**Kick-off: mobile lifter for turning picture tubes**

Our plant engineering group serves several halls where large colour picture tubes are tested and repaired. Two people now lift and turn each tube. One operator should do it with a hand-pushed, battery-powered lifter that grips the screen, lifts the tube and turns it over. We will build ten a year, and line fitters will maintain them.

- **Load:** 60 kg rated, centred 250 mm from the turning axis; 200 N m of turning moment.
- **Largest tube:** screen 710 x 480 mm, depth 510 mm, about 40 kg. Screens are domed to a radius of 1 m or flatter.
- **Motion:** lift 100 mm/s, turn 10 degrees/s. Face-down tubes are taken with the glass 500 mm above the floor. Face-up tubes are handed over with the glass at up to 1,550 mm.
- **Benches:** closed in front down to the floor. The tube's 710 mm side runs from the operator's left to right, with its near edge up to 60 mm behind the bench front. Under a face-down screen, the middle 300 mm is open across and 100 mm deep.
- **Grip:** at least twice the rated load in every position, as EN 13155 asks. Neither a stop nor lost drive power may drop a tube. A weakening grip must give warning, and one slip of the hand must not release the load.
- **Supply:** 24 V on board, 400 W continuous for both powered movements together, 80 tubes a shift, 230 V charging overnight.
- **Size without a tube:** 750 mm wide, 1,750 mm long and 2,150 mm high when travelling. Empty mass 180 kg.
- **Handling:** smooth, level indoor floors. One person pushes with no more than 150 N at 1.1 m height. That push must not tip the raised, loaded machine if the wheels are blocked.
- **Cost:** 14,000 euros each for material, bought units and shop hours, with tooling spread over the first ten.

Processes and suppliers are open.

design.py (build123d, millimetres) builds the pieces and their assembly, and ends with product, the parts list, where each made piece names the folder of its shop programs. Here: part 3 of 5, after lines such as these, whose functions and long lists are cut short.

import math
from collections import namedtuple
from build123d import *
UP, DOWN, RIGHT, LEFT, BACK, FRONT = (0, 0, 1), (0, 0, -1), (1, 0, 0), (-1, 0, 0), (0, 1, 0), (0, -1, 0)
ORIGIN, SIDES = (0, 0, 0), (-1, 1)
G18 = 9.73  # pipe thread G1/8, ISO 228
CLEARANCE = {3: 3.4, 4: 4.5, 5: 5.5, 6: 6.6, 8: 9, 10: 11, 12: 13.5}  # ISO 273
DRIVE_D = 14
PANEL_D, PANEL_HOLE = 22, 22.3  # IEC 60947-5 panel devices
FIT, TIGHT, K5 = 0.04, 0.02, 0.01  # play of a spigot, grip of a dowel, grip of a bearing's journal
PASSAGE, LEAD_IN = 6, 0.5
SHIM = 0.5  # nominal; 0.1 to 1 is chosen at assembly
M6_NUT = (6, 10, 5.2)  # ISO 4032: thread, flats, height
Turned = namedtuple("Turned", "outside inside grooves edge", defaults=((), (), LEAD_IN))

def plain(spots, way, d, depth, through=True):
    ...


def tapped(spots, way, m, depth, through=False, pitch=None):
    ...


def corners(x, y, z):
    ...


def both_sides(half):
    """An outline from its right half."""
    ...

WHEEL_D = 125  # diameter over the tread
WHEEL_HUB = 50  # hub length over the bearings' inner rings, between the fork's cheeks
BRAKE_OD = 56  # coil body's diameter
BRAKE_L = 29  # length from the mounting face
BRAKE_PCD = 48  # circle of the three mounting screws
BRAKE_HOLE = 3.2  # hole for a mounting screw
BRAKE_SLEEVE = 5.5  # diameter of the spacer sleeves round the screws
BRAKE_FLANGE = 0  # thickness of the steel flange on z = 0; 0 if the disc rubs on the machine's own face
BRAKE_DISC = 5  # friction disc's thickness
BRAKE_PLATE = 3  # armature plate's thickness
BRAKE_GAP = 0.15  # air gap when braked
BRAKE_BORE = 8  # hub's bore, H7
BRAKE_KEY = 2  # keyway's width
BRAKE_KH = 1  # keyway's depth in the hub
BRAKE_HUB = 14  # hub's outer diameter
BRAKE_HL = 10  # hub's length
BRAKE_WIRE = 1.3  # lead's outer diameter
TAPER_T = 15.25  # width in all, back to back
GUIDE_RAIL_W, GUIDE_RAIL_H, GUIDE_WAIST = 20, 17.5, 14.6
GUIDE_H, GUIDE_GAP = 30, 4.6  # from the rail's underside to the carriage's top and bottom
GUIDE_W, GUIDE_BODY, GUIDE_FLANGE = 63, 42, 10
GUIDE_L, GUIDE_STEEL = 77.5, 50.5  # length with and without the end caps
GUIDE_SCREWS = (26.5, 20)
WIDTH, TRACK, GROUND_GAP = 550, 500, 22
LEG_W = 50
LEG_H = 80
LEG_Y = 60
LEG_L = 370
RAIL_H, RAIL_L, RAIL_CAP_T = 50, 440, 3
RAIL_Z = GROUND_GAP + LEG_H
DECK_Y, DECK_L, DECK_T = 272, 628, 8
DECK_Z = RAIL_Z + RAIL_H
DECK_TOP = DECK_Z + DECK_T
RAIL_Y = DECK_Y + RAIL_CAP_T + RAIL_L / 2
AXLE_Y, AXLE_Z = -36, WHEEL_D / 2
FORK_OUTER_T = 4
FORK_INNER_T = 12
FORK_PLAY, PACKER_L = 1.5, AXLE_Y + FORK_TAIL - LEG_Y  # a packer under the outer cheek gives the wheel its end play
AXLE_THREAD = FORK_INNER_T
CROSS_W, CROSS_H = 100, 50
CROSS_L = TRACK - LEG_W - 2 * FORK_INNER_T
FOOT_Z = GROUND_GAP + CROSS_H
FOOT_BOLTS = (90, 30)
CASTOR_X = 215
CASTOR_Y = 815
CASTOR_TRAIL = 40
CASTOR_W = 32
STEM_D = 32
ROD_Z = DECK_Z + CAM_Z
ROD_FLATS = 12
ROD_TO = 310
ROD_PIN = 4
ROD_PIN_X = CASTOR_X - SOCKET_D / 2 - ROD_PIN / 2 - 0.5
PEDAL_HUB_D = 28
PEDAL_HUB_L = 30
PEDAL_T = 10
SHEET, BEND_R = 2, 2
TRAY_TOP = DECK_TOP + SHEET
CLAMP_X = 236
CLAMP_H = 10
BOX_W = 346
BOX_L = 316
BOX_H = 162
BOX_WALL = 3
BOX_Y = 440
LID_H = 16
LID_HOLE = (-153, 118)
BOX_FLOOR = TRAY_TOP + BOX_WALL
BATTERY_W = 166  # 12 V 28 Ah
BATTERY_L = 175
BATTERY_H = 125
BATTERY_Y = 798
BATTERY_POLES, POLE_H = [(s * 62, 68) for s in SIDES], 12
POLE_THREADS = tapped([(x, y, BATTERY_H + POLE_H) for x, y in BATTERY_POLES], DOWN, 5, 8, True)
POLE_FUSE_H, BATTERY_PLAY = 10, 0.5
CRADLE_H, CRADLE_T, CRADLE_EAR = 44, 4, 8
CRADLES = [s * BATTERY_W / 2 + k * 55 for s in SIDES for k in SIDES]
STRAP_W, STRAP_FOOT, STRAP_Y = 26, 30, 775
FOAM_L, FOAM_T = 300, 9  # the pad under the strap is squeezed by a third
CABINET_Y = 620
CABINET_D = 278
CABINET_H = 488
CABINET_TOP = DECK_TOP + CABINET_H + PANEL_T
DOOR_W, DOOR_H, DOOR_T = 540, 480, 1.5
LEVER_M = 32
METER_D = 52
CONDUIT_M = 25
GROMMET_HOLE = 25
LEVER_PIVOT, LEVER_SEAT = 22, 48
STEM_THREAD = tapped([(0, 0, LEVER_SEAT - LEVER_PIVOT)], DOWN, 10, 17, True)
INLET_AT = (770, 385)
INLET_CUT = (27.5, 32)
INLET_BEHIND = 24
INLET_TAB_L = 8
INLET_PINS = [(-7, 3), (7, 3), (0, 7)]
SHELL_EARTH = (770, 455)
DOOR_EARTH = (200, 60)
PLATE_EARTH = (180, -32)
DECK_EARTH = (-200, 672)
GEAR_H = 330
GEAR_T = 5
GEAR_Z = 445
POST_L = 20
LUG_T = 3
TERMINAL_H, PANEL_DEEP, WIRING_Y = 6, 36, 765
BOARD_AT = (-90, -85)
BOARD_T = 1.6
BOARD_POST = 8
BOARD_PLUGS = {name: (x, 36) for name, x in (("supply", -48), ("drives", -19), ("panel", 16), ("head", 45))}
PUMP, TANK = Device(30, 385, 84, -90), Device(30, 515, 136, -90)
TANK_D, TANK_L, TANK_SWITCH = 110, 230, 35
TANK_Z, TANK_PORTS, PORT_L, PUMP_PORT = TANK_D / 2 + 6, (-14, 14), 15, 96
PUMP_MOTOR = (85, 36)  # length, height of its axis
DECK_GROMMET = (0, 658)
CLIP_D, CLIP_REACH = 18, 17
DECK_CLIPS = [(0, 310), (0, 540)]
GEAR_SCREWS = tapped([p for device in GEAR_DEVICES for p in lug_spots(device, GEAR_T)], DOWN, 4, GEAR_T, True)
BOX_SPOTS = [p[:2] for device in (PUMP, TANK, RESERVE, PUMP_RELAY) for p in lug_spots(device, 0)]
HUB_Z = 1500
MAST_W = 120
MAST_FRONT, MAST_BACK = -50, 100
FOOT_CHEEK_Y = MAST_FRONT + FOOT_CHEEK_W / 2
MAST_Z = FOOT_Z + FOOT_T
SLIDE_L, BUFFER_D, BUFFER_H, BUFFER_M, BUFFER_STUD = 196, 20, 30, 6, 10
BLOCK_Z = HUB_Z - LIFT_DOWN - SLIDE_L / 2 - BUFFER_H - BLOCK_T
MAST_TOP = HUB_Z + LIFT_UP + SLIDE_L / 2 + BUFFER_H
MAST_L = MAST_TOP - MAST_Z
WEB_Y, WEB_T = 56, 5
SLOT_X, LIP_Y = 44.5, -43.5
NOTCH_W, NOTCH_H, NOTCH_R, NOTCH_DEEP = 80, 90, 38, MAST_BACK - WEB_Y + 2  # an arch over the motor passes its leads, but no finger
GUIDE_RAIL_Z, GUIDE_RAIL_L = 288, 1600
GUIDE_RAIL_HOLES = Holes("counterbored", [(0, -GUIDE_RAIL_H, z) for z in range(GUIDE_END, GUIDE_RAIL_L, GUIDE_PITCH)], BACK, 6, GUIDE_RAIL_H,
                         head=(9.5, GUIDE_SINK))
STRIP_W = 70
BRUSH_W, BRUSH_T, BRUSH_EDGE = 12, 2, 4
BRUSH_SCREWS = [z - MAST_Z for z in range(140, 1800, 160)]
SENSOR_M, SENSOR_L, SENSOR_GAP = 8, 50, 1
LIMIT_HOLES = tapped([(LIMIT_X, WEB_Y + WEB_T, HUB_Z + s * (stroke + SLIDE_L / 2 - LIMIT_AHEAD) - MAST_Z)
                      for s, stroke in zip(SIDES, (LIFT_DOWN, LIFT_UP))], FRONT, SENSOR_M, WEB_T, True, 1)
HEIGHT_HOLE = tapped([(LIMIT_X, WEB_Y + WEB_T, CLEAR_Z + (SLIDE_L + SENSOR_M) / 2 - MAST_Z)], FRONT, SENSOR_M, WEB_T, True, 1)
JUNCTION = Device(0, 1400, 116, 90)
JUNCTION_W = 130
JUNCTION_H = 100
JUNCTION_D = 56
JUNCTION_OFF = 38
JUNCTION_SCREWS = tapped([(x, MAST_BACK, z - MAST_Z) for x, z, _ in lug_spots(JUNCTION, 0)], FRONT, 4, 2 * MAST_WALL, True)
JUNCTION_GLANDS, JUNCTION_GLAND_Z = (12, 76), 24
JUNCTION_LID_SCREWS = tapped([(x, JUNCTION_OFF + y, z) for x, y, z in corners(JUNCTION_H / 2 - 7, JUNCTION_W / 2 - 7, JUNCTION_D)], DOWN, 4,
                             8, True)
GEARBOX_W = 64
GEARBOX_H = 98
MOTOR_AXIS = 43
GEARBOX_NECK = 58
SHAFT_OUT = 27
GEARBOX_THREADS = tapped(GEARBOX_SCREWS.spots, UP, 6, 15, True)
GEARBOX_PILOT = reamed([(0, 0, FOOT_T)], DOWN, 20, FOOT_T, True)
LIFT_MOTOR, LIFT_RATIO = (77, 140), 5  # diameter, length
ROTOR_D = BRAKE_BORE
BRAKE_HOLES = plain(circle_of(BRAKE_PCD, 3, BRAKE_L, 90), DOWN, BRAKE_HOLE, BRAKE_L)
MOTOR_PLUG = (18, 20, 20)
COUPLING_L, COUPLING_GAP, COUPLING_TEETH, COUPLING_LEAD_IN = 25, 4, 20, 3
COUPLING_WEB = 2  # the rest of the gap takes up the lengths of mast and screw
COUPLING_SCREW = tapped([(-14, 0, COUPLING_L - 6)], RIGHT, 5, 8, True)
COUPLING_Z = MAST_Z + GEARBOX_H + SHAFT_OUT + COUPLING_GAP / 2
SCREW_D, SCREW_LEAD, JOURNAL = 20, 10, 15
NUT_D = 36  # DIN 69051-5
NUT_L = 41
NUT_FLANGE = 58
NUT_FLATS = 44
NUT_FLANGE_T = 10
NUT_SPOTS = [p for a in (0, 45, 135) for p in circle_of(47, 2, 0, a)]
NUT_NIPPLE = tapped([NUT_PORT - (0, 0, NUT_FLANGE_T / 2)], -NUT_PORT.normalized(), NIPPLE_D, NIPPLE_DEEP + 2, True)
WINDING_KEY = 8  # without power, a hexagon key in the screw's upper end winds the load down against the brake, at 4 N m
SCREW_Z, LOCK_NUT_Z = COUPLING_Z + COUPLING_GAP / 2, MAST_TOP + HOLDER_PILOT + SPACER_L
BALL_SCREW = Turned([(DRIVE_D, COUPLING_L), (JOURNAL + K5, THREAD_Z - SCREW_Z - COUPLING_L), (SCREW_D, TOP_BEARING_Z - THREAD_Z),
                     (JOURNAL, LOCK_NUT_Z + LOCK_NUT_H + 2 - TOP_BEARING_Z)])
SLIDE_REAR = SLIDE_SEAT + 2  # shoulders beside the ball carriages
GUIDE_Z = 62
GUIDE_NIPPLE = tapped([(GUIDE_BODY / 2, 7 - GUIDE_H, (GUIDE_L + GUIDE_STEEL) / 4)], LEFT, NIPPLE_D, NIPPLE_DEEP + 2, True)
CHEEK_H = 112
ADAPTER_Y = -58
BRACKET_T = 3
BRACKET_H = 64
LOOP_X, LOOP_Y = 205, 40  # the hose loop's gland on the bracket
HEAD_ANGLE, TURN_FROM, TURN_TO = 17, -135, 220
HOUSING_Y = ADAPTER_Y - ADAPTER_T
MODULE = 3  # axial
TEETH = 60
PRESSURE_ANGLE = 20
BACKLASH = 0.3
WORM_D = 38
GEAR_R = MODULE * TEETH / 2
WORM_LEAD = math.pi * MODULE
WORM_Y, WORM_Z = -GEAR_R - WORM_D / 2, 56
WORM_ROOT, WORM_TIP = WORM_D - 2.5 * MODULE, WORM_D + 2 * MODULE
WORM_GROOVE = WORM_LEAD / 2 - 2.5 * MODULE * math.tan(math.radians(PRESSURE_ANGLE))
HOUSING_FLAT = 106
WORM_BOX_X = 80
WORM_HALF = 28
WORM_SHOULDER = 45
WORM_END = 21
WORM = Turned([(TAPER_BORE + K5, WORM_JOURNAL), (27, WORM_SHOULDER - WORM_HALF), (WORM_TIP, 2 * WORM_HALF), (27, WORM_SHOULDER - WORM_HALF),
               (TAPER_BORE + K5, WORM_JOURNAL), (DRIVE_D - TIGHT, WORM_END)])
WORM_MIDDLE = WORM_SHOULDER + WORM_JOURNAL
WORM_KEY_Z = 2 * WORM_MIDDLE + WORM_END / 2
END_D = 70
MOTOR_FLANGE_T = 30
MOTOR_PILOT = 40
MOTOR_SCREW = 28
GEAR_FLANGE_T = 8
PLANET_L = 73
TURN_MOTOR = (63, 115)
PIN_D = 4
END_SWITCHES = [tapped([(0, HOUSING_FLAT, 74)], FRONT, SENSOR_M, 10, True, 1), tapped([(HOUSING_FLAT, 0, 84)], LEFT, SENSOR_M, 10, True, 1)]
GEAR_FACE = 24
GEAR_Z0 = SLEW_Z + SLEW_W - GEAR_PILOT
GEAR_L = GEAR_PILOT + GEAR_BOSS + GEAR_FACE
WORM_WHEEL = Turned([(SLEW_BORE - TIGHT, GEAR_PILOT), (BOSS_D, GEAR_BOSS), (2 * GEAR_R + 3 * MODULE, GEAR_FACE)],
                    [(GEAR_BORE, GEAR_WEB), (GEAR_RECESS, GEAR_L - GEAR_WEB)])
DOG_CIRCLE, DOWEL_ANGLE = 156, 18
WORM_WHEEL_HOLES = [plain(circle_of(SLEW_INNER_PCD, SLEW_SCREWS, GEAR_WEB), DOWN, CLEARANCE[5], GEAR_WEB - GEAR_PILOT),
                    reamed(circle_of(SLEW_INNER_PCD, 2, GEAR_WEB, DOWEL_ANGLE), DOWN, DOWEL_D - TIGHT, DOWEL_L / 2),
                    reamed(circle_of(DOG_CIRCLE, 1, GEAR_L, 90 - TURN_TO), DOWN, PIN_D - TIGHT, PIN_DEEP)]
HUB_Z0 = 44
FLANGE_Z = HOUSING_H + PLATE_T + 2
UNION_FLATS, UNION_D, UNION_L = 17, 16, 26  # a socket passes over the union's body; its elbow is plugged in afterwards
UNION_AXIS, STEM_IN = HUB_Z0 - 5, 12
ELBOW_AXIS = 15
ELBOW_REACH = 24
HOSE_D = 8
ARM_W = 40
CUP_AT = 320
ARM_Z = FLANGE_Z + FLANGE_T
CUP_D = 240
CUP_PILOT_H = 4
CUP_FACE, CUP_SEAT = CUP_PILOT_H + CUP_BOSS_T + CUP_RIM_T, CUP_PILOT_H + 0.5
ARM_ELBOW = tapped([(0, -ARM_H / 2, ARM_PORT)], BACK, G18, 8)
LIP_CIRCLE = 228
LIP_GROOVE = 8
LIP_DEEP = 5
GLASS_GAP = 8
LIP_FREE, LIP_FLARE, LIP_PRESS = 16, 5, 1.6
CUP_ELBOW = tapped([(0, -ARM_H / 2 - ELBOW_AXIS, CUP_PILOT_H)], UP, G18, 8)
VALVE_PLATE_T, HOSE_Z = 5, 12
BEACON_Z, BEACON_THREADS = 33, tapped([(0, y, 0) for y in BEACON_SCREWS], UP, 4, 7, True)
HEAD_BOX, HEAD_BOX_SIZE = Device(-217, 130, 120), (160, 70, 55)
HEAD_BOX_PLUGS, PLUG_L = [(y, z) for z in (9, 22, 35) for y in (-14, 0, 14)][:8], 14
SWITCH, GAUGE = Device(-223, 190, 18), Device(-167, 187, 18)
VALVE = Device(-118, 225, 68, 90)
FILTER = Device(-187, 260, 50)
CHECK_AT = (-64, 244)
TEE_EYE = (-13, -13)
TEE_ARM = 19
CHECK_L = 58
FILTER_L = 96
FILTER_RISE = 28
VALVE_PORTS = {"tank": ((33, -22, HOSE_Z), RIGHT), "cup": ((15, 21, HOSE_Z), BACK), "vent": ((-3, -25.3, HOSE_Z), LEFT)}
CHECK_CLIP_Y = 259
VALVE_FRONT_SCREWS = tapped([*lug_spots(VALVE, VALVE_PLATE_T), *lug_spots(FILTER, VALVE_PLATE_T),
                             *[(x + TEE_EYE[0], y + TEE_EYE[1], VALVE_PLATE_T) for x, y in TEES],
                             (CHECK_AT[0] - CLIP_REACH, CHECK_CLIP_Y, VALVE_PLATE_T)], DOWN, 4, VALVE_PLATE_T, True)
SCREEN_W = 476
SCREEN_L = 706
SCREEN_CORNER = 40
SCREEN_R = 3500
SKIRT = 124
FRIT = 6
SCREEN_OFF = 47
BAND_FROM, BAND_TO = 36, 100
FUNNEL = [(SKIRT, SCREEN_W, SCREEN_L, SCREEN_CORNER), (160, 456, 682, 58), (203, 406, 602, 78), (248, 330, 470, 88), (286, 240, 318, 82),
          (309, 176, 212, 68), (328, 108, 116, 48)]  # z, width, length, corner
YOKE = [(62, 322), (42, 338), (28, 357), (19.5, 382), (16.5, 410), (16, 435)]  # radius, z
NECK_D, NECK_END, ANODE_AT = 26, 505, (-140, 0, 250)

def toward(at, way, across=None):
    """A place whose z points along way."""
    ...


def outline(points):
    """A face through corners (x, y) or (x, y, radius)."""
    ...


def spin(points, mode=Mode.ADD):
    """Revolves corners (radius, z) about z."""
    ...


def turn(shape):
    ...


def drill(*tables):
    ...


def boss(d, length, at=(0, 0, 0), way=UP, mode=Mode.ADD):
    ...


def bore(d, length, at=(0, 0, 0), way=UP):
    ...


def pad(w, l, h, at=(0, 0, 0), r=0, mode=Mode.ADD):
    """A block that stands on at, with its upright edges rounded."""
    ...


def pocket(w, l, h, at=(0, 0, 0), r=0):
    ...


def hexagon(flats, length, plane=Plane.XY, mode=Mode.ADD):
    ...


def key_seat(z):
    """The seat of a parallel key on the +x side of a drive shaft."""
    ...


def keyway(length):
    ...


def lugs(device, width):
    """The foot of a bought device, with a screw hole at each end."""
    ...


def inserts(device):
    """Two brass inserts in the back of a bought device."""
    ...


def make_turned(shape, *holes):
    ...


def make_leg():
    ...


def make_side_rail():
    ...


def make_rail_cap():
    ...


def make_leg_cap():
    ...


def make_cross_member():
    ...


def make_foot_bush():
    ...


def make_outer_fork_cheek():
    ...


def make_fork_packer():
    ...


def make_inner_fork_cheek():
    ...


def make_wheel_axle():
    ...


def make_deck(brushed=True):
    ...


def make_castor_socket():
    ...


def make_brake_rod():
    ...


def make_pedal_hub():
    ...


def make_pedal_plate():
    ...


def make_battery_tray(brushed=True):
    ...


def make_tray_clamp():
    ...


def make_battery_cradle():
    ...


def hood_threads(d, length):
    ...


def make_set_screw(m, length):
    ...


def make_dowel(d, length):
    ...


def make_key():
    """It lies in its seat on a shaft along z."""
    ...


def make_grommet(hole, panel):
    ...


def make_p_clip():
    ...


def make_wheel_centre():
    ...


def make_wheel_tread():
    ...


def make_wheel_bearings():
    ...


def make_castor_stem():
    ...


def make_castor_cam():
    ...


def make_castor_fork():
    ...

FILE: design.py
def make_castor_wheel():
    with BuildPart() as wheel:
        half = [(6.05, CASTOR_W / 2 + 2), (16, CASTOR_W / 2 + 2), (18, 8), (46, 8), (48, CASTOR_W / 2), (WHEEL_D / 2, CASTOR_W / 2, 8)]
        spin(half + [(r, -z, *rest) for r, z, *rest in reversed(half)])
    return wheel.part


# ================================================================ bought drives
def make_lift_gearbox():
    with BuildPart() as case:
        pad(GEARBOX_W, GEARBOX_W, GEARBOX_H - 14, r=6)
        boss(56, GEARBOX_H)
        boss(GEARBOX_PILOT.d - FIT, 4, way=DOWN)
        boss(50, GEARBOX_NECK, (0, 0, MOTOR_AXIS), BACK)
        boss(LIFT_MOTOR[0], 5, (0, GEARBOX_NECK, MOTOR_AXIS), FRONT)
        bore(54, 26, (0, 0, MOTOR_AXIS - 10))
        bore(17.1, GEARBOX_H, (0, 0, 22))
        bore(12, GEARBOX_NECK, (0, 0, MOTOR_AXIS), BACK)
        drill(GEARBOX_THREADS)
    return case.part


def make_lift_gear_output():
    top = GEARBOX_H + SHAFT_OUT
    with BuildPart() as shaft:  # the crown wheel's teeth are left off
        spin([(0, 22.1), (8.5, 22.1), (8.5, MOTOR_AXIS + 5), (26, MOTOR_AXIS + 5), (26, MOTOR_AXIS + 15.9), (8.5, MOTOR_AXIS + 15.9),
              (8.5, top - COUPLING_L), (DRIVE_D / 2, top - COUPLING_L), (DRIVE_D / 2, top, 0.5), (0, top)])
        key_seat(top - COUPLING_L / 2)
    return shaft.part


def make_turn_gearbox():
    with BuildPart() as case:
        pad(END_D, END_D, GEAR_FLANGE_T, r=7)
        boss(62, PLANET_L)
        boss(MOTOR_PILOT - FIT, 3, way=DOWN)
        bore(DRIVE_D + 0.1, PLANET_L + 3, (0, 0, -3))
        bore(50, 42, (0, 0, 22))
        drill(plain(corners(MOTOR_SCREW, MOTOR_SCREW, 0), UP, CLEARANCE[5], GEAR_FLANGE_T))
    return case.part


def make_turn_gear_output():
    with BuildPart() as shaft:
        spin([(0, -SHAFT_OUT), (DRIVE_D / 2, -SHAFT_OUT, 0.5), (DRIVE_D / 2, 22.1), (24, 22.1), (24, 63.9), (5, 63.9), (5, 48), (0, 48)])
        key_seat(WORM_END / 2 - SHAFT_OUT)
    return shaft.part


def make_worm():
    deep = (WORM_TIP - WORM_ROOT) / 2 + 0.5
    flare = deep * math.tan(math.radians(PRESSURE_ANGLE))
    turns = math.ceil(WORM_HALF / WORM_LEAD + 0.5)
    with BuildPart() as groove:
        with BuildLine() as path:
            Helix(WORM_LEAD, WORM_LEAD, WORM_D / 2)
        with BuildSketch(Plane.XZ):
            Polygon((WORM_ROOT / 2, -WORM_GROOVE / 2), (WORM_ROOT / 2 + deep, -WORM_GROOVE / 2 - flare),
                    (WORM_ROOT / 2 + deep, WORM_GROOVE / 2 + flare), (WORM_ROOT / 2, WORM_GROOVE / 2), align=None)
        sweep(path=path.line, is_frenet=True)
    with BuildPart() as worm:
        turn(WORM)
        for k in range(-turns, turns):
            add(Pos(0, 0, WORM_MIDDLE + k * WORM_LEAD) * groove.part, mode=Mode.SUBTRACT)
        key_seat(WORM_KEY_Z)
    return worm.part


def tooth_gap(z):
    """The section of the gap that the worm's thread rolls out, z beside the wheel's middle."""
    slant, climb = math.tan(math.radians(PRESSURE_ANGLE)), WORM_LEAD / (2 * math.pi)

    def flank(reach, side):
        r, deep = math.hypot(reach, z), reach - WORM_D / 2
        along = side * (WORM_LEAD / 4 + BACKLASH / 2 - (r - WORM_D / 2) * slant) + climb * math.atan2(z, reach)
        touch = deep / (side * slant * reach / r + climb * z / r**2)
        return Vector(GEAR_R - deep, touch).rotate(Axis.Z, math.degrees((along - touch) / GEAR_R))

    root, rim = math.sqrt((WORM_TIP / 2 + 0.4 * MODULE)**2 - z**2), WORM_D / 2 - 1.7 * MODULE
    with BuildSketch(Plane.XY.offset(z), mode=Mode.PRIVATE) as gap:
        with BuildLine():
            for side in SIDES:
                ThreePointArc(*[flank(reach, side) for reach in (root, (root + rim) / 2, rim)])
            for reach in (root, rim):
                Line(*[flank(reach, side) for side in SIDES])
        make_face()
    return gap.sketch


def make_worm_wheel():
    with BuildPart() as gap:
        loft([tooth_gap(k * (GEAR_FACE + 1) / 4) for k in range(-2, 3)])
    with BuildPart() as wheel:
        turn(WORM_WHEEL)
        with Locations((0, 0, GEAR_L - GEAR_FACE / 2)):
            Torus(-WORM_Y, WORM_D / 2 - MODULE, mode=Mode.SUBTRACT)  # throat
            with PolarLocations(0, TEETH, 180 / TEETH):
                add(gap.part, mode=Mode.SUBTRACT)
        drill(*WORM_WHEEL_HOLES)
    return wheel.part


def brake_threads(length):
    return tapped([(-x, -y, length) for x, y, _ in BRAKE_HOLES.spots], DOWN, 3, 8, True)


def make_motor(d, length):
    with BuildPart() as can:
        turn(Turned([(d, 12), (d - 1, length - 36), (d, 24)], [(ROTOR_D + 0.1, 12), (0.7 * d + 1, length - 24), (ROTOR_D + 0.1, 12)]))
        pad(*MOTOR_PLUG, (0, d / 2 + 7, length - 22), 4)
        drill(brake_threads(length), *hood_threads(d, length))
    return can.part


def make_rotor(d, length, reach):
    with BuildPart() as rotor:
        boss(ROTOR_D, reach + length + 14, (0, 0, -reach))
        boss(0.7 * d, length - 50, (0, 0, 12.1))
        boss(0.35 * d, length - 24.2, (0, 0, 12.1))  # commutator
        pad(BRAKE_KEY, BRAKE_KEY, BRAKE_HL, (0, 0.1 - ROTOR_D / 2, length))  # key for the brake's hub
    return rotor.part


def brake_helper(d, low, high):
    """Upright round bars where the three screws pass."""
    with BuildPart() as bars:
        with Locations(*[(BRAKE_PCD / 2 * math.cos(math.radians(a)), BRAKE_PCD / 2 * math.sin(math.radians(a)), (low + high) / 2)
                         for a in (90, 210, 330)]):
            Cylinder(d / 2, high - low)
    return bars.part

def make_brake_body():
    low = BRAKE_FLANGE + BRAKE_DISC + BRAKE_PLATE + BRAKE_GAP
    with BuildPart() as body:
        with Locations((0, 0, (low + BRAKE_L) / 2)):
            Cylinder(BRAKE_OD / 2, BRAKE_L - low)
        chamfer(body.edges().group_by(Axis.Z)[-1], 0.01 * BRAKE_OD)
        with Locations((0, 0, BRAKE_L)):
            Cylinder(BRAKE_PCD * 0.36, 1.6, mode=Mode.SUBTRACT)  # shallow recess on the back
        add(brake_helper(BRAKE_SLEEVE, 0, low + 1))
        if BRAKE_FLANGE:
            with Locations((0, 0, BRAKE_FLANGE / 2)):
                Cylinder(BRAKE_OD / 2, BRAKE_FLANGE)
        with Locations((0, 0, BRAKE_L / 2)):
            Cylinder(BRAKE_HUB / 2 + 0.5, BRAKE_L, mode=Mode.SUBTRACT)
        add(brake_helper(BRAKE_HOLE, 0, BRAKE_L), mode=Mode.SUBTRACT)
        with Locations((0, -BRAKE_OD / 2, low + 0.3 * (BRAKE_L - low))):
            Box(2 * BRAKE_WIRE + 1, 6, BRAKE_WIRE + 1, mode=Mode.SUBTRACT)  # where the leads come out
    return body.part


def make_brake_plate():
    low = BRAKE_FLANGE + BRAKE_DISC
    with BuildPart() as plate:
        with Locations((0, 0, low + BRAKE_PLATE / 2)):
            Cylinder(BRAKE_OD / 2 - 0.5, BRAKE_PLATE)
            Cylinder(BRAKE_HUB / 2 + 0.5, BRAKE_PLATE, mode=Mode.SUBTRACT)
        add(brake_helper(BRAKE_SLEEVE + 0.4, low, low + BRAKE_PLATE), mode=Mode.SUBTRACT)  # it slides on the sleeves
    return plate.part


def make_brake_rotor():
    with BuildPart() as rotor:
        with Locations((0, 0, BRAKE_FLANGE + BRAKE_DISC / 2)):
            Cylinder((BRAKE_PCD - BRAKE_SLEEVE) / 2 - 1, BRAKE_DISC)
        with Locations((0, 0, BRAKE_FLANGE + BRAKE_HL / 2)):
            Cylinder(BRAKE_HUB / 2, BRAKE_HL)
            Cylinder(BRAKE_BORE / 2, BRAKE_HL, mode=Mode.SUBTRACT)
            Box(BRAKE_KEY, BRAKE_BORE / 2 + BRAKE_KH, BRAKE_HL, align=(Align.CENTER, Align.MIN, Align.CENTER), mode=Mode.SUBTRACT)
    return rotor.part


def make_brake_leads():
    low = BRAKE_FLANGE + BRAKE_DISC + BRAKE_PLATE + BRAKE_GAP
    with BuildPart() as leads:  # the first 15 mm of about 300
        with Locations(*[Location((x, -BRAKE_OD / 2 - 6, low + 0.3 * (BRAKE_L - low)), (90, 0, 0))
                         for x in (-0.55 * BRAKE_WIRE, 0.55 * BRAKE_WIRE)]):
            Cylinder(BRAKE_WIRE / 2, 17.5)
    return leads.part


def coupling_teeth(play, length, z, mode):
    with BuildSketch(Plane.XY.offset(z), mode=Mode.PRIVATE) as teeth:
        Circle(15 + play)
        with PolarLocations(15.5, COUPLING_TEETH):
            Rectangle(3 + 2 * play, 2.4 + 2 * play)
    extrude(teeth.sketch, length, mode=mode)


def make_coupling_hub():
    with BuildPart() as hub:
        boss(28, COUPLING_L)
        coupling_teeth(0, 10, 0, Mode.ADD)
        spin([(15, 0), (18, 0), (18, COUPLING_LEAD_IN)], Mode.SUBTRACT)
        bore(DRIVE_D, COUPLING_L)
        keyway(COUPLING_L)
        drill(COUPLING_SCREW)
    return hub.part


def make_coupling_sleeve():
    with BuildPart() as sleeve:
        Cylinder(21, 30)
        coupling_teeth(0.05, 15, COUPLING_WEB / 2, Mode.SUBTRACT)
        coupling_teeth(0.05, -15, -COUPLING_WEB / 2, Mode.SUBTRACT)
        for s in SIDES:
            spin([(0, s * 15), (18, s * 15), (15, s * (15 - COUPLING_LEAD_IN)), (0, s * (15 - COUPLING_LEAD_IN))], Mode.SUBTRACT)
        Hole(13)
    return sleeve.part


def make_ball_screw():
    with BuildPart() as screw:  # the ball track is drawn at its major diameter
        turn(BALL_SCREW)
        key_seat(COUPLING_L / 2)
        hexagon(WINDING_KEY, -WINDING_KEY, Plane.XY.offset(sum(length for _, length in BALL_SCREW.outside)), Mode.SUBTRACT)
    return screw.part


def make_ball_nut():
    with BuildPart() as nut:
        boss(NUT_FLANGE, NUT_FLANGE_T, way=DOWN)
        Box(NUT_FLANGE, NUT_FLATS, 2 * NUT_FLANGE_T, mode=Mode.INTERSECT)
        boss(NUT_D - TIGHT, NUT_L)
        chamfer(nut.edges().sort_by(Axis.Z)[-1], 0.8)
        Hole(SCREW_D / 2 + 0.1)
        drill(plain(NUT_SPOTS, DOWN, CLEARANCE[6], NUT_FLANGE_T), NUT_NIPPLE)
    return nut.part


def rail_section(play):
    """The guide rail's section, grown by play; its underside lies on y = 0."""
    wide, waist = GUIDE_RAIL_W / 2 + play, GUIDE_WAIST / 2 + play
    return outline(both_sides([(wide, 0), (wide, -8), (waist, -10), (waist, -12), (wide, -14), (wide, -GUIDE_RAIL_H - play, 1)]))


def make_guide_rail():
    with BuildPart() as rail:
        extrude(rail_section(0), GUIDE_RAIL_L)
        drill(GUIDE_RAIL_HOLES)
    return rail.part


def make_guide_carriage():
    with BuildPart() as carriage:  # its balls are left out
        pad(GUIDE_W - 0.1, GUIDE_FLANGE, GUIDE_STEEL, (0, GUIDE_FLANGE / 2 - GUIDE_H, -GUIDE_STEEL / 2), 0.6)
        pad(GUIDE_BODY, GUIDE_H - GUIDE_GAP - 1, GUIDE_L, (0, (1 - GUIDE_H - GUIDE_GAP) / 2, -GUIDE_L / 2))
        extrude(rail_section(FIT), GUIDE_L, both=True, mode=Mode.SUBTRACT)
        drill(plain([(x, -GUIDE_H, z) for x, z, _ in corners(*GUIDE_SCREWS, 0)], BACK, 5.2, GUIDE_FLANGE), GUIDE_NIPPLE)
    return carriage.part


def make_brush_strip(side):
    reach, parted = SLOT_X - STRIP_W / 2, HUB_Z - MAST_Z - CHEEK_H / 2 - 1
    with BuildPart() as brush:
        pad(BRUSH_W, BRUSH_T, MAST_L, (-BRUSH_W / 2, 0, 0))
        pad(reach, 0.8, MAST_L, (reach / 2, 0, 0))
        pocket(reach, 0.8, CHEEK_H + 2, (reach / 2 + 0.8, 0, parted))
        pad(0.8, reach, CHEEK_H + 2, (0.5, side * reach / 2, parted))  # the carriage's cheek lays the bristles back
        drill(plain([(-BRUSH_EDGE, -BRUSH_T / 2, z) for z in BRUSH_SCREWS], BACK, CLEARANCE[4], BRUSH_T))
    return brush.part


# ================================================================ bought electrics
def make_battery_box():
    with BuildPart() as box:
        pad(BOX_W, BOX_L, BOX_H, r=10)
        pocket(BOX_W - 2 * BOX_WALL, BOX_L - 2 * BOX_WALL, BOX_H, (0, 0, BOX_WALL), 7)
        drill(plain([(x, y - BOX_Y, 0) for x, y in BOX_SPOTS], UP, CLEARANCE[5], BOX_WALL))
    return box.part


def make_battery_lid():
    with BuildPart() as lid:
        pad(BOX_W + 7, BOX_L + 7, LID_H, (0, 0, BOX_WALL - LID_H), 13)
        fillet(lid.edges().group_by(Axis.Z)[-1], 3)
        pocket(BOX_W + 0.6, BOX_L + 0.6, -LID_H, r=10)
        with BuildSketch(Plane.XY.offset(BOX_WALL)):  # stiffening ribs
            with GridLocations(44, 130, 7, 2):
                SlotOverall(110, 8, rotation=90)
        extrude(amount=2)
        boss(22, 6, (-66, -110, BOX_WALL))  # vent
        bore(12, 6 + BOX_WALL, (-66, -110, 0))
        bore(GROMMET_HOLE, BOX_WALL, (*LID_HOLE, 0))
    return lid.part


def make_battery():
    with BuildPart() as battery:
        pad(BATTERY_W, BATTERY_L, BATTERY_H, r=5)
        fillet(battery.edges().group_by(Axis.Z)[-1], 2)
        for x, y in BATTERY_POLES:
            boss(12, POLE_H, (x, y, BATTERY_H))
        drill(POLE_THREADS)
    return battery.part


def make_pole_fuse():
    with BuildPart() as fuse:
        pad(20, 20, POLE_FUSE_H, r=3)
        boss(POLE_THREADS.d, 6, way=DOWN)
    return fuse.part


def make_foam_pad():
    with BuildPart() as foam:
        pad(FOAM_L, STRAP_W - 1, -FOAM_T)
    return foam.part


def make_device(device, w, l, h, studs, fins=0):
    """A cased unit on two lugs, with its terminals on top."""
    with BuildPart() as unit:
        lugs(device, min(l, 30))
        pad(w, l, h, r=3)
        for k in range(fins):
            pocket(4, l / 2, -8, ((k - (fins - 1) / 2) * 9, 0, h))
        for x, y in studs:
            boss(8, TERMINAL_H, (x, y, h))
    return unit.part


def make_panel_device(d, front):
    """A control for a round panel hole: its front as corners (radius, z), a threaded barrel and a plug."""
    with BuildPart() as control:
        spin([(0, -PANEL_DEEP), (7, -PANEL_DEEP), (7, 10 - PANEL_DEEP), (d / 2, 10 - PANEL_DEEP), (d / 2, 0), *front])
    return control.part


def make_push_button():
    return make_panel_device(PANEL_D, [(14.5, 0), (14.5, 9, 2), (11.5, 9), (11.5, 7), (11, 7), (11, 11, 1), (0, 11)])


def make_guarded_button():
    """Its cap lies 4 down in a collar, so that nothing laid on it presses it."""
    return make_panel_device(PANEL_D, [(15, 0), (15, 15, 1), (11.5, 15), (11.5, 7), (11, 7), (11, 11, 1), (0, 11)])


def make_ready_lamp():
    return make_panel_device(PANEL_D, [(14.5, 0), (14.5, 5, 1), (11, 5), (11, 13, 6), (0, 13)])


def make_stop_button():
    return make_panel_device(PANEL_D, [(14.5, 0), (14.5, 11), (10, 11), (10, 20), (20, 22), (20, 36, 8), (0, 36)])


def make_charge_meter():
    return make_panel_device(METER_D, [(30, 0), (30, 6, 3), (25, 6), (25, 4), (0, 4)])


def make_key_switch():
    return make_panel_device(PANEL_D, [(15, 0), (15, 12, 2), (4, 12), (4, 2), (0, 2)])


def make_switch_key():
    with BuildPart() as key:
        boss(8, 11, (0, 0, 2))
        extrude(Plane.XZ * outline(both_sides([(3, 12), (11, 20, 4), (11, 36, 6)])), 1.25, both=True)
    return key.part


def make_joystick_base():
    with BuildPart() as base:
        add(make_panel_device(LEVER_M, [(26, 0), (26, 14, 2), (23, 16), (23, 40, 4), (17, 40), (9, LEVER_PIVOT), (0, LEVER_PIVOT)]))
        with Locations((0, 0, LEVER_PIVOT)):
            Sphere(14.05, mode=Mode.SUBTRACT)
    return base.part


def make_joystick_stem():
    with BuildPart() as stem:
        Sphere(14)
        boss(15, LEVER_SEAT - LEVER_PIVOT)
        drill(STEM_THREAD)
    return stem.part


def make_mains_inlet():
    half = INLET_CUT[0] / 2
    with BuildPart() as inlet:
        pad(31, 36, 3, r=2)
        pad(INLET_CUT[0] - 0.4, INLET_CUT[1] - 0.4, -INLET_BEHIND, r=2.3)
        extrude(Plane.XZ * outline(both_sides([(half - 0.5, -SHEET - 7), (half + 0.8, -SHEET - 0.1)])), 4, both=True)  # snap barbs
        extrude(Plane((0, 5, 3)) * outline(both_sides([(12.3, -8.3), (12.3, 3.3), (7.3, 8.3)])), -16.5, mode=Mode.SUBTRACT)
        for x, y in INLET_PINS:
            pad(2, 4, 15, (x, y, -13.5))
            pad(0.8, 6.3, -INLET_TAB_L, (x, y, -INLET_BEHIND))
        pocket(24, 8, -1.5, (0, -10.2, 3))
        pad(23, 7, 1.5, (0, -10.2, 1.5))  # fuse drawer
    return inlet.part


def make_sensor():
    return make_turned(Turned([(SENSOR_M, SENSOR_L - 8), (6.5, 8)]))


def make_junction_box():
    with BuildPart() as box:
        lugs(JUNCTION, 16)
        pad(JUNCTION_H, JUNCTION_W, JUNCTION_D, (0, JUNCTION_OFF, 0), 6)
        pocket(JUNCTION_H - 6, JUNCTION_W - 6, JUNCTION_D, (0, JUNCTION_OFF, 3), 3)
        for x, y, _ in JUNCTION_LID_SCREWS.spots:
            pad(10, 10, -12, (x, y, JUNCTION_D))
        drill(JUNCTION_LID_SCREWS,
              plain([(-JUNCTION_H / 2, x - JUNCTION.x, JUNCTION_GLAND_Z) for x in JUNCTION_GLANDS], RIGHT, CONDUIT_M + 0.3, 3))
        boss(12, 14, (JUNCTION_H / 2, -JUNCTION.x + 12, 12), RIGHT)  # plug of the upper limit switch
    return box.part


def make_junction_lid():
    with BuildPart() as lid:
        pad(JUNCTION_H, JUNCTION_W, LUG_T, (0, JUNCTION_OFF, 0), 6)
        drill(plain([(x, y, 0) for x, y, _ in JUNCTION_LID_SCREWS.spots], UP, CLEARANCE[4], LUG_T))
    return lid.part


def make_head_box():
    w, l, h = HEAD_BOX_SIZE
    with BuildPart() as box:
        pad(w, l, h - 13, r=14)
        pad(w - 2, l - 2, h - 12, r=13)
        pad(w, l, 12, (0, 0, h - 12), 14)
        fillet(box.edges().group_by(Axis.Z)[-1], 4)
        drill(inserts(HEAD_BOX), plain(corners(w / 2 - 12, l / 2 - 12, h), DOWN, 7, 2))
        for y, z in HEAD_BOX_PLUGS:
            boss(11, PLUG_L, (w / 2, y, z), RIGHT)
    return box.part


def make_beacon_base():
    with BuildPart() as base:
        boss(46, 37, (0, -19, BEACON_Z), BACK)
        pad(28, 34, 16)
        drill(BEACON_THREADS)
    return base.part


def make_beacon_lens():
    with BuildPart() as lens:
        spin([(0, 0), (30, 0, 4), (30, 42, 14), (0, 42)])
    return lens.part


def make_buzzer():
    with BuildPart() as buzzer:
        spin([(0, 0), (22, 0), (22, 80, 16), (0, 80)])
    return buzzer.part


# ================================================================ bought vacuum parts
def make_vacuum_pump():
    with BuildPart() as pump:
        lugs(PUMP, 50)
        pad(60, 56, 88, r=6)
        pad(66, 66, 16, (0, 0, 88), 10)
        boss(52, PUMP_MOTOR[0], (0, 0, PUMP_MOTOR[1]), BACK)
        boss(14, 45, (0, 0, PUMP_PORT), FRONT)
        boss(14, 50, (0, 0, PUMP_PORT), BACK)  # silencer
        bore(HOSE_D, 12, (0, -45, PUMP_PORT), BACK)
    return pump.part


def make_vacuum_tank():
    with BuildPart() as tank:
        boss(TANK_D, TANK_L, (0, -TANK_L / 2, TANK_Z), BACK)
        fillet(tank.edges().filter_by(GeomType.CIRCLE), 30)
        lugs(TANK, 60)
        pad(60, 60, 20)
        for x in TANK_PORTS:
            boss(14, PORT_L, (x, -TANK_L / 2, TANK_Z), FRONT)
            bore(HOSE_D, STEM_IN, (x, -TANK_L / 2 - PORT_L, TANK_Z), BACK)
        boss(28, TANK_D / 2 + TANK_SWITCH, (0, 0, TANK_Z))  # the pump's vacuum switch
    return tank.part


def make_elbow():
    with BuildPart() as elbow:
        boss(G18, 6, way=DOWN)
        hexagon(13, 5)
        spin([(0, 5), (6.4, 5), (6.4, ELBOW_AXIS + 7.5, 3), (0, ELBOW_AXIS + 7.5)])
        boss(14, ELBOW_REACH, (0, 0, ELBOW_AXIS), RIGHT)
        bore(5.6, ELBOW_AXIS + 8, (0, 0, -6))
        bore(HOSE_D, ELBOW_REACH, (1, 0, ELBOW_AXIS), RIGHT)
    return elbow.part


def make_union_spindle():
    with BuildPart() as spindle:
        boss(G18, 6, way=DOWN)
        hexagon(UNION_FLATS, 6)
        boss(9, UNION_L - STEM_IN - 1)
        bore(5, UNION_L, (0, 0, -6))
    return spindle.part


def make_union_body():
    with BuildPart() as body:
        boss(UNION_D, UNION_L - 6.1, (0, 0, 6.1))
        bore(9.1, UNION_L - STEM_IN - 0.9)
        bore(5, UNION_L)
        bore(HOSE_D, STEM_IN, (0, 0, UNION_L), DOWN)
    return body.part


def make_union_elbow():
    with BuildPart() as elbow:
        spin([(0, UNION_L - STEM_IN), (HOSE_D / 2, UNION_L - STEM_IN, LEAD_IN), (HOSE_D / 2, UNION_L + 3), (6.4, UNION_L + 3),
              (6.4, UNION_AXIS + 7.5, 3), (0, UNION_AXIS + 7.5)])
        boss(14.4, ELBOW_REACH + 4, (0, 0, UNION_AXIS), RIGHT)  # the housing's channel keeps it from turning
        bore(5, UNION_AXIS + 2)
        bore(HOSE_D, ELBOW_REACH + 4, (1, 0, UNION_AXIS), RIGHT)
    return elbow.part


def make_silencer():
    return make_turned(Turned([(HOSE_D, STEM_IN + 2), (12, 24)], [(5, STEM_IN + 22), (0, 4)]))


def make_tee():
    with BuildPart() as tee:
        boss(13, 2 * TEE_ARM, (-TEE_ARM, 0, HOSE_Z), RIGHT)
        boss(12.6, TEE_ARM, (0, 0, HOSE_Z), FRONT)
        pad(10, 10, HOSE_Z)
        pad(23, 23, LUG_T, (TEE_EYE[0] / 2, TEE_EYE[1] / 2, 0), 4)
        bore(HOSE_D, 2 * TEE_ARM, (-TEE_ARM, 0, HOSE_Z), RIGHT)
        bore(HOSE_D, 12, (0, -TEE_ARM, HOSE_Z), BACK)
        bore(5, TEE_ARM, (0, 0, HOSE_Z), FRONT)
        bore(CLEARANCE[4], LUG_T, (*TEE_EYE, 0))
    return tee.part


def make_check_valve():
    return make_turned(Turned([(14, 8), (CLIP_D, CHECK_L - 16), (14, 8)], [(HOSE_D, CHECK_L)], edge=1))


def make_filter():
    with BuildPart() as bowl:
        lugs(FILTER, 12)
        pad(36, FILTER_RISE, LUG_T, (0, FILTER_RISE / 2, 0))
        boss(32, FILTER_L - 26, (13 - FILTER_L / 2, FILTER_RISE, HOSE_Z), RIGHT)
        boss(15, FILTER_L, (-FILTER_L / 2, FILTER_RISE, HOSE_Z), RIGHT)
        bore(HOSE_D, FILTER_L, (-FILTER_L / 2, FILTER_RISE, HOSE_Z), RIGHT)
    return bowl.part


def make_valve_body():
    with BuildPart() as body:
        lugs(VALVE, 12)
        pad(22, 46, 24, (15, -9, 0), 2)
        for at, way in VALVE_PORTS.values():
            boss(13, 8, at, -Vector(way))
            bore(HOSE_D, 12, at, -Vector(way))
    return body.part


def make_valve_coils():
    with BuildPart() as coils:
        pad(28, 32, 26, (-10, -2, LUG_T), 3)
        boss(10, 6, (-10, 0, 26 + LUG_T))
    return coils.part


def make_vacuum_switch():
    with BuildPart() as switch:
        pad(31, 31, 28, r=3)
        pocket(20, 15, -1, (0, 3, 28))
        pocket(23, 18, -1, (0, 3, 27))
        boss(13, 20, (0, 0, HOSE_Z), BACK)
        bore(HOSE_D, 10, (0, 20, HOSE_Z), FRONT)
        drill(inserts(SWITCH))
    return switch.part


def make_switch_display():
    with BuildPart() as display:
        pad(23, 18, 1, (0, 3, 26))
    return display.part


def make_gauge():
    with BuildPart() as gauge:
        spin([(0, 0), (20, 0), (20, 28, 2), (14, 28), (14, 25), (16, 25), (16, 24), (0, 24)])
        boss(13, 25, (0, 0, HOSE_Z), BACK)
        bore(HOSE_D, 10, (0, 25, HOSE_Z), FRONT)
        drill(inserts(GAUGE))
    return gauge.part


def make_gauge_dial():
    with BuildPart() as dial:
        boss(32, 1, (0, 0, 24))
        with BuildSketch(Plane.XY.offset(25)):
            with PolarLocations(11.5, 11, -45, 270, endpoint=True):
                Rectangle(3, 0.6)
        extrude(amount=-0.3, mode=Mode.SUBTRACT)
        extrude(Plane.XY.offset(25) * outline([(2, -3), (3, -1), (-8, 6)]), 1)
    return dial.part


def glass_at(r):
    """Height of the faceplate over the suction plate, r from its middle."""
    return GLASS_GAP + SCREEN_R - math.sqrt(SCREEN_R**2 - r**2)


def make_suction_seal():
    inner, outer, lip = (LIP_CIRCLE - LIP_GROOVE) / 2 + 0.1, (LIP_CIRCLE + LIP_GROOVE) / 2 - 0.1, CUP_D / 2 + LIP_FLARE
    with BuildPart() as seal:
        spin([(inner, -LIP_DEEP), (outer, -LIP_DEEP), (outer, 0), (outer + 2, 0), (outer + 2, 4), (lip, glass_at(lip) - 1.5),
              (lip, glass_at(lip) + LIP_PRESS), (CUP_D / 2, glass_at(CUP_D / 2) + LIP_PRESS), (inner, 3)])
    return seal.part


def make_tube_faceplate():
    with BuildPart() as dome:
        with BuildSketch(Plane.XZ):
            with BuildLine():
                rim = (SCREEN_W, glass_at(SCREEN_W) - GLASS_GAP)
                TangentArc((0, 0), rim, tangent=(1, 0))
                Polyline(rim, (SCREEN_W, 2 * SKIRT), (0, 2 * SKIRT), (0, 0))
            make_face()
        revolve(axis=Axis.Z)
        pad(SCREEN_W, SCREEN_L, SKIRT + 1, (0, 0, -1), SCREEN_CORNER, Mode.INTERSECT)
    return dome.part


def make_tube_band():
    with BuildPart() as band:
        pad(SCREEN_W + 4, SCREEN_L + 4, BAND_TO - BAND_FROM, (0, 0, BAND_FROM), SCREEN_CORNER + 2)
        pocket(SCREEN_W, SCREEN_L, SKIRT, r=SCREEN_CORNER)
    return band.part


def make_tube_frit():
    with BuildPart() as frit:
        pad(SCREEN_W + 2, SCREEN_L + 2, FRIT, (0, 0, SKIRT - FRIT), SCREEN_CORNER + 1)
        pocket(SCREEN_W, SCREEN_L, SKIRT, r=SCREEN_CORNER)
    return frit.part


def make_tube_funnel():
    with BuildPart() as funnel:
        for z, w, l, r in FUNNEL:
            with BuildSketch(Plane.XY.offset(z)):
                RectangleRounded(w, l, r)
        loft()
        with BuildSketch(Plane.XZ):
            with BuildLine():
                Spline(*YOKE)
                Polyline(YOKE[-1], (0, YOKE[-1][1]), (0, YOKE[0][1]), YOKE[0])
            make_face()
        revolve(axis=Axis.Z)
        boss(24, 18, ANODE_AT, (-0.65, 0, 0.76))
    return funnel.part


def make_tube_neck():
    with BuildPart() as neck:
        spin([(0, YOKE[-1][1]), (NECK_D / 2, YOKE[-1][1]), (NECK_D / 2, NECK_END - 16, 4), (7, NECK_END - 16), (7, NECK_END, 2),
              (0, NECK_END)])
    return neck.part


# ================================================================ places
ACROSS = Location(Plane.YZ)
FLIP = Rot(180, 0, 0)
DECK = Pos(0, DECK_Y, DECK_Z)
WHEELS = [Pos((s * TRACK - WHEEL_HUB) / 2, AXLE_Y, AXLE_Z) * ACROSS for s in SIDES]
DOOR = toward((0, CABINET_Y + CABINET_D, DECK_TOP + CABINET_H / 2), BACK, LEFT)
GEAR = toward((0, CABINET_Y + SHEET + POST_L, GEAR_Z), BACK, LEFT)
BOARD = GEAR * Pos(*BOARD_AT, GEAR_T + BOARD_POST)
INLET = toward((-WIDTH / 2, *INLET_AT), LEFT, FRONT)
# Each earth stud, and how far under its head the nuts begin; the wires' lugs lie under the last nut
EARTH_STUDS = [(toward((-WIDTH / 2, *SHELL_EARTH), LEFT), (SHEET, SHEET + M6_NUT[2])),
               (DOOR * Pos(*DOOR_EARTH, DOOR_T), (DOOR_T, DOOR_T + M6_NUT[2])),
               (GEAR * Pos(*PLATE_EARTH) * FLIP, (GEAR_T, GEAR_T + M6_NUT[2])), (Pos(*DECK_EARTH, DECK_Z) * FLIP, (DECK_T,))]
IN_BOX, LID = Pos(0, 0, BOX_FLOOR), Pos(0, BOX_Y, TRAY_TOP + BOX_H)
FOOT, MAST, BLOCK, TOP = (Pos(0, 0, z) for z in (FOOT_Z, MAST_Z, BLOCK_Z, MAST_TOP))
STRIP, GUIDE_RAIL = Pos(0, MAST_FRONT, MAST_Z), Pos(0, WEB_Y, GUIDE_RAIL_Z)
FOOT_CHEEKS = [toward((s * (MAST_W / 2 + SHIM), FOOT_CHEEK_Y, MAST_Z), (s, 0, 0), (0, s, 0)) for s in SIDES]
LIFT_DRIVE = toward((0, GEARBOX_NECK, MAST_Z + MOTOR_AXIS), BACK, LEFT)
COUPLING_HUBS = [Pos(0, 0, COUPLING_Z - COUPLING_GAP / 2) * FLIP, Pos(0, 0, SCREW_Z)]
JUNCTION_BOX = toward((JUNCTION.x, MAST_BACK, JUNCTION.y), BACK, UP)
SLIDE = Pos(0, 0, HUB_Z)
GUIDES = [SLIDE * Pos(0, WEB_Y, s * GUIDE_Z) for s in SIDES]
BALL_NUT = SLIDE * Pos(0, 0, -SLIDE_L / 2)
BRACKET = Pos(0, ADAPTER_Y, HUB_Z)
HEAD = toward((0, HOUSING_Y, HUB_Z), FRONT, RIGHT)
VALVE_PLATE = HEAD * Pos(0, 0, -VALVE_PLATE_T)
ROTOR = HEAD * Rot(0, 0, HEAD_ANGLE)
WORM_AXIS = HEAD * Pos(0, WORM_Y, WORM_Z) * Rot(0, 90, 0)
WORM_SHAFT = WORM_AXIS * Rot(0, 0, 90 - TEETH * (HEAD_ANGLE - 270))  # a groove meets the lowest tooth
WORM_SEATS = [WORM_AXIS * way * Pos(0, 0, WORM_SHOULDER + TAPER_T) for way in (FLIP, Location())]
TURN_GEAR_X = WORM_BOX_X + MOTOR_FLANGE_T
TURN_DRIVE = WORM_AXIS * Pos(0, 0, TURN_GEAR_X + PLANET_L)
MOTORS = ((LIFT_DRIVE, LIFT_MOTOR), (TURN_DRIVE, TURN_MOTOR))
HOODS = [drive * Pos(0, 0, length) for drive, (_, length) in MOTORS]
BRAKES = [place * Rot(0, 0, 180) for place in HOODS]
ON_WHEEL, ON_HUB, ON_FLANGE, ON_ARM = (ROTOR * Pos(0, 0, z) for z in (GEAR_Z0, HUB_Z0, FLANGE_Z, ARM_Z))
CUP = ON_ARM * Pos(ARM_W / 2 - CUP_PILOT_H, 0, CUP_AT) * Rot(0, 90, 0)
ELBOWS = [ON_ARM * toward(ARM_ELBOW.spots[0], FRONT, UP), CUP * toward(CUP_ELBOW.spots[0], DOWN, RIGHT)]
UNION = HEAD * toward((0, 0, HUB_Z0), DOWN, BACK)
TUBE = CUP * Pos(0, 0, CUP_FACE + GLASS_GAP + SCREEN_R) * Rot(math.degrees(SCREEN_OFF / SCREEN_R), 0, 0) * Pos(0, 0, -SCREEN_R)
DEVICE_THREADS = (GEAR_SCREWS, VALVE_FRONT_SCREWS, JUNCTION_SCREWS, JUNCTION_LID_SCREWS)
# Each conduit gland, and the wall that it passes
CONDUIT_GLANDS = [*[(toward((x, MAST_BACK + JUNCTION_GLAND_Z, JUNCTION.y - JUNCTION_H / 2), DOWN, BACK), 3) for x in JUNCTION_GLANDS],
                  (BRACKET * Pos(LOOP_X, LOOP_Y, -BRACKET_H / 2) * FLIP, BRACKET_T)]
# Each limit switch, and last the height switch: the face that its nut bears on, and how far its tip stands in from there
SENSORS = [*[(MAST * toward(p, BACK), WEB_Y + WEB_T - SLIDE_REAR - SENSOR_GAP) for p in LIMIT_HOLES.spots],
           *[(HEAD * toward(holes.spots[0], -Vector(holes.way), Vector(holes.way).cross(Vector(UP))),
              HOUSING_FLAT - (DOG_CIRCLE + PIN_D) / 2 - SENSOR_GAP) for holes in END_SWITCHES],
           (MAST * toward(HEIGHT_HOLE.spots[0], BACK), WEB_Y + WEB_T - SLIDE_REAR - SENSOR_GAP)]


def seats(place, *tables, over=0):
    """Where the screws of these holes bear; over is the thickness of what they pass first."""
    return [place * toward(p, -Vector(holes.way)) * Pos(0, 0, over - (holes.head[1] if holes.head else 0)) for holes in tables
            for p in holes.spots]


def at_each(places, piece):
    return [place * piece for place in places]


def mounted(place, device, z=0):
    return place * Pos(device.x, device.y, z) * Rot(0, 0, device.angle)


def on_top(at, z=0):
    return Pos(*at, CABINET_TOP + z)


def spot(place, *at):
    return (place * Pos(*at)).position


def facing(place, way=UP):
    return spot(place, *way) - place.position


# ================================================================ cable runs and steps of assembly
def routed(body, path, radius):
    """Points and directions along corners (x, y, z) or (x, y, z, radius), each rounded."""
    points = [Vector(*tuple(p)[:3]) for p in path]
    ways = [(b - a).normalized() for a, b in zip(points, points[1:])]
    run = [[body, points[0], ways[0]]]
    for corner, p, a, b in zip(path[1:], points[1:], ways, ways[1:]):
        reach = (*corner, radius)[3] * math.tan(math.radians(a.get_angle(b)) / 2)
        run += [[body, p - a * reach, a], [body, p + b * reach, b]]
    return [*run, [body, points[-1], ways[-1]]]


def beside(run, offset):
    """The same run, moved aside by an offset that turns with it."""
    offset, last, moved = Vector(offset), Vector(run[0][2]), []
    for body, at, way in run:
        way = Vector(way).normalized()
        offset, last = offset - (last + way) * (offset.dot(way) / (1 + last.dot(way))), way
        moved.append([body, Vector(at) + offset, way])
    return moved


def cable(d, finish, body, *path):
    return {"d": d, "finish": finish, "through": routed(body, path, 3.2 * d)}


def head_cable(d, finish, *path):
    return cable(d, finish, "carriage", *[spot(HEAD, *p) for p in path])


def terminals(device, case, place=GEAR * Pos(0, 0, GEAR_T)):
    return [spot(mounted(place, device), *at, case[2] + TERMINAL_H) for at in case[3]]


def board_plug(name):
    return spot(BOARD, *BOARD_PLUGS[name], BOARD_T)


def link(a, b, finish, y=WIRING_Y):
    """A wire between two terminals on the gear plate."""
    return cable(4, finish, "frame", a, (a.X, y, a.Z), (b.X, y, b.Z), b)


def riser(a, b, finish, z, y=WIRING_Y + 15):
    """A lead that leaves a unit upright, to height z, and goes on to a terminal on the gear plate."""
    return cable(4, finish, "frame", a, (Vector(a).X, Vector(a).Y, z), (b.X, y, b.Z), b)


def under_top(at):
    return (*at, CABINET_TOP - PANEL_DEEP)


def under_deck(dx, dz):
    """From the cabinet through the deck's grommet and clips toward the mast."""
    x, y, z = DECK_GROMMET[0] + dx, DECK_GROMMET[1] - dz, DECK_Z - HOSE_Z + dz
    return [(x, y, GEAR_Z - GEAR_H / 2 + 10), (x, y, z - 20), (x, DECK_CLIPS[1][1] + 20, z), (x, DECK_Y - 10, z)]


def into_mast(x, y):
    """From under the deck over the lift motor, through its notch and up the mast's box."""
    z = MAST_Z + NOTCH_H - 5
    return [(x, DECK_Y - 20, z + 30), (x, MAST_BACK + 60, z + 30), (x / 3, MAST_BACK + 25, z), (x / 3, y, z)]


def box_plug(k, out=0):
    return (HEAD_BOX.x + HEAD_BOX_SIZE[0] / 2 + PLUG_L + out, HEAD_BOX.y + HEAD_BOX_PLUGS[k][0], HEAD_BOX_PLUGS[k][1])


def copies(name, count, first=1):
    return [f"{name}-{k}" for k in range(first, first + count)]


def put(names, way, travel):
    return {"put": [names] if isinstance(names, str) else names, "from": way, "travel": travel}


def put_inside(names, *moves):
    """Into the cabinet through its open back, then along the moves."""
    return {"put": names, "path": [*moves, (0, CABINET_D, 0)]}


def from_sides(name, each, travel, first=1):
    """The left copies from the left, then the right ones from the right."""
    return [put(copies(name, each, first + k * each), (s, 0, 0), travel) for k, s in enumerate(SIDES)]


def made(name, material, finish, **more):
    return {name: {"folder": name.lower().replace(" ", "_"), "material": material, "finish": finish, **more}}


def bought(name, material, finish, grams, *threads, **more):
    return {"bought": name, "material": material, "finish": finish, "grams": grams, **({"threads": list(threads)} if threads else {}),
            **more}


def rings(piece, name, *grams):
    return {f"{piece} {ring} ring": bought(name, "bearing steel", "ground steel", g) for ring, g in zip(("outer", "inner"), grams)}


def thread(male, d, pitch, z0, z1):
    return {"male": male, "d": d, "pitch": pitch, "from": [0, 0, z0], "to": [0, 0, z1]}


def threads_of(*tables):
    return [{"male": False, "d": holes.d, "pitch": holes.pitch, "from": p, "to": Vector(p) + Vector(holes.way) * holes.depth}
            for holes in tables for p in holes.spots]


if __name__ == "__main__":
    key = make_key()
    assembly = Compound(children=[
        *at_each([Pos(s * TRACK / 2, LEG_Y + LEG_L / 2, GROUND_GAP + LEG_H / 2) for s in SIDES], make_leg()),  # Leg
        *at_each([Pos(s * TRACK / 2, RAIL_Y, RAIL_Z + RAIL_H / 2) * Rot(0, 0, 90 - 90 * s) for s in SIDES], make_side_rail()),  # Side rail
        *at_each([toward((s * TRACK / 2, RAIL_Y + k * RAIL_L / 2, RAIL_Z + RAIL_H / 2), (0, k, 0), RIGHT) for k in SIDES for s in SIDES],
                 make_rail_cap()),  # Rail cap
        *at_each([toward((s * TRACK / 2, LEG_Y + LEG_L, GROUND_GAP + LEG_H / 2), BACK, RIGHT) for s in SIDES], make_leg_cap()),  # Leg cap
        *at_each([Pos(s * ((WIDTH + FORK_OUTER_T) / 2 + FORK_PLAY) - FORK_OUTER_T / 2, AXLE_Y, AXLE_Z) * ACROSS for s in SIDES],
                 make_outer_fork_cheek()),  # Outer fork cheek
        *at_each([toward((s * WIDTH / 2, LEG_Y + PACKER_L / 2, GROUND_GAP + LEG_H / 2), (s, 0, 0), BACK) for s in SIDES],
                 make_fork_packer()),  # Fork packer
        *at_each([Pos(s * (CROSS_L + FORK_INNER_T) / 2 - FORK_INNER_T / 2, AXLE_Y, AXLE_Z) * ACROSS for s in SIDES],
                 make_inner_fork_cheek()),  # Inner fork cheek
        Pos(0, 0, GROUND_GAP + CROSS_H / 2) * make_cross_member(),  # Cross member-1

        *at_each([Pos(*p) for p in corners(*FOOT_BOLTS, GROUND_GAP)], make_foot_bush()),  # Foot bush
        DECK * make_deck(),  # Deck-1
        *at_each([Pos(s * CASTOR_X, CASTOR_Y, DECK_Z) for s in SIDES], make_castor_socket()),  # Castor socket
        *at_each([Pos(x - CRADLE_T / 2, BATTERY_Y, DECK_TOP) * ACROSS for x in CRADLES], make_battery_cradle()),  # Battery cradle
        *at_each(WHEELS, make_wheel_centre()),  # Front wheel
        *at_each(WHEELS, make_wheel_tread()),  # Front tyre
        *at_each(WHEELS, make_wheel_bearings()),  # Wheel bearings
        *at_each([toward((s * ((TRACK - LEG_W) / 2 - AXLE_THREAD), AXLE_Y, AXLE_Z), (s, 0, 0)) for s in SIDES], make_wheel_axle()),  # Wheel axle
        *at_each([Pos(s * CASTOR_X, CASTOR_Y, DECK_Z) for s in SIDES], make_castor_stem()),  # Castor stem
        *at_each([Pos(s * CASTOR_X, CASTOR_Y, ROD_Z) for s in SIDES], make_castor_cam()),  # Castor cam
        *at_each([Pos(s * CASTOR_X, CASTOR_Y, DECK_Z) for s in SIDES], make_castor_fork()),  # Castor fork
        *at_each([Pos(s * CASTOR_X, CASTOR_Y + CASTOR_TRAIL, AXLE_Z) * ACROSS for s in SIDES], make_castor_wheel()),  # Castor wheel
        *at_each([toward((s * CASTOR_X, CASTOR_Y + (STEM_D - FIT) / 2 + 10, ROD_Z), BACK) for s in SIDES], make_set_screw(8, 10)),  # Castor set screw
        Pos(0, CASTOR_Y, ROD_Z) * make_brake_rod(),  # Brake rod-1
        *at_each([Pos(s * ROD_PIN_X, CASTOR_Y, ROD_Z - 12) for s in SIDES], make_dowel(ROD_PIN, 24)),  # Rod pin
        Pos(ROD_TO - PEDAL_HUB_L, CASTOR_Y, ROD_Z) * ACROSS * make_pedal_hub(),  # Pedal hub-1
        toward((ROD_TO - PEDAL_HUB_L, CASTOR_Y + PEDAL_T / 2, ROD_Z + PEDAL_HUB_D / 2), FRONT, RIGHT) * make_pedal_plate(),  # Pedal plate-1
        toward((ROD_TO - PEDAL_HUB_L / 2, CASTOR_Y, ROD_Z - ROD_FLATS / 2 - 8), DOWN) * make_set_screw(6, 8),  # Pedal set screw-1
        Pos(*DECK_GROMMET, DECK_TOP) * FLIP * make_grommet(GROMMET_HOLE, DECK_T),  # Deck grommet-1
        *at_each([*[Pos(*p, DECK_Z) * FLIP for p in DECK_CLIPS], HEAD * Pos(CHECK_AT[0], CHECK_CLIP_Y) * Rot(0, 0, 180)], make_p_clip()),  # P clip

        Pos(0, DECK_Y, DECK_TOP) * make_battery_tray(),  # Battery tray-1
        *at_each([Pos(s * CLAMP_X, RAIL_Y, TRAY_TOP + CLAMP_H / 2) for s in SIDES], make_tray_clamp()),  # Tray clamp
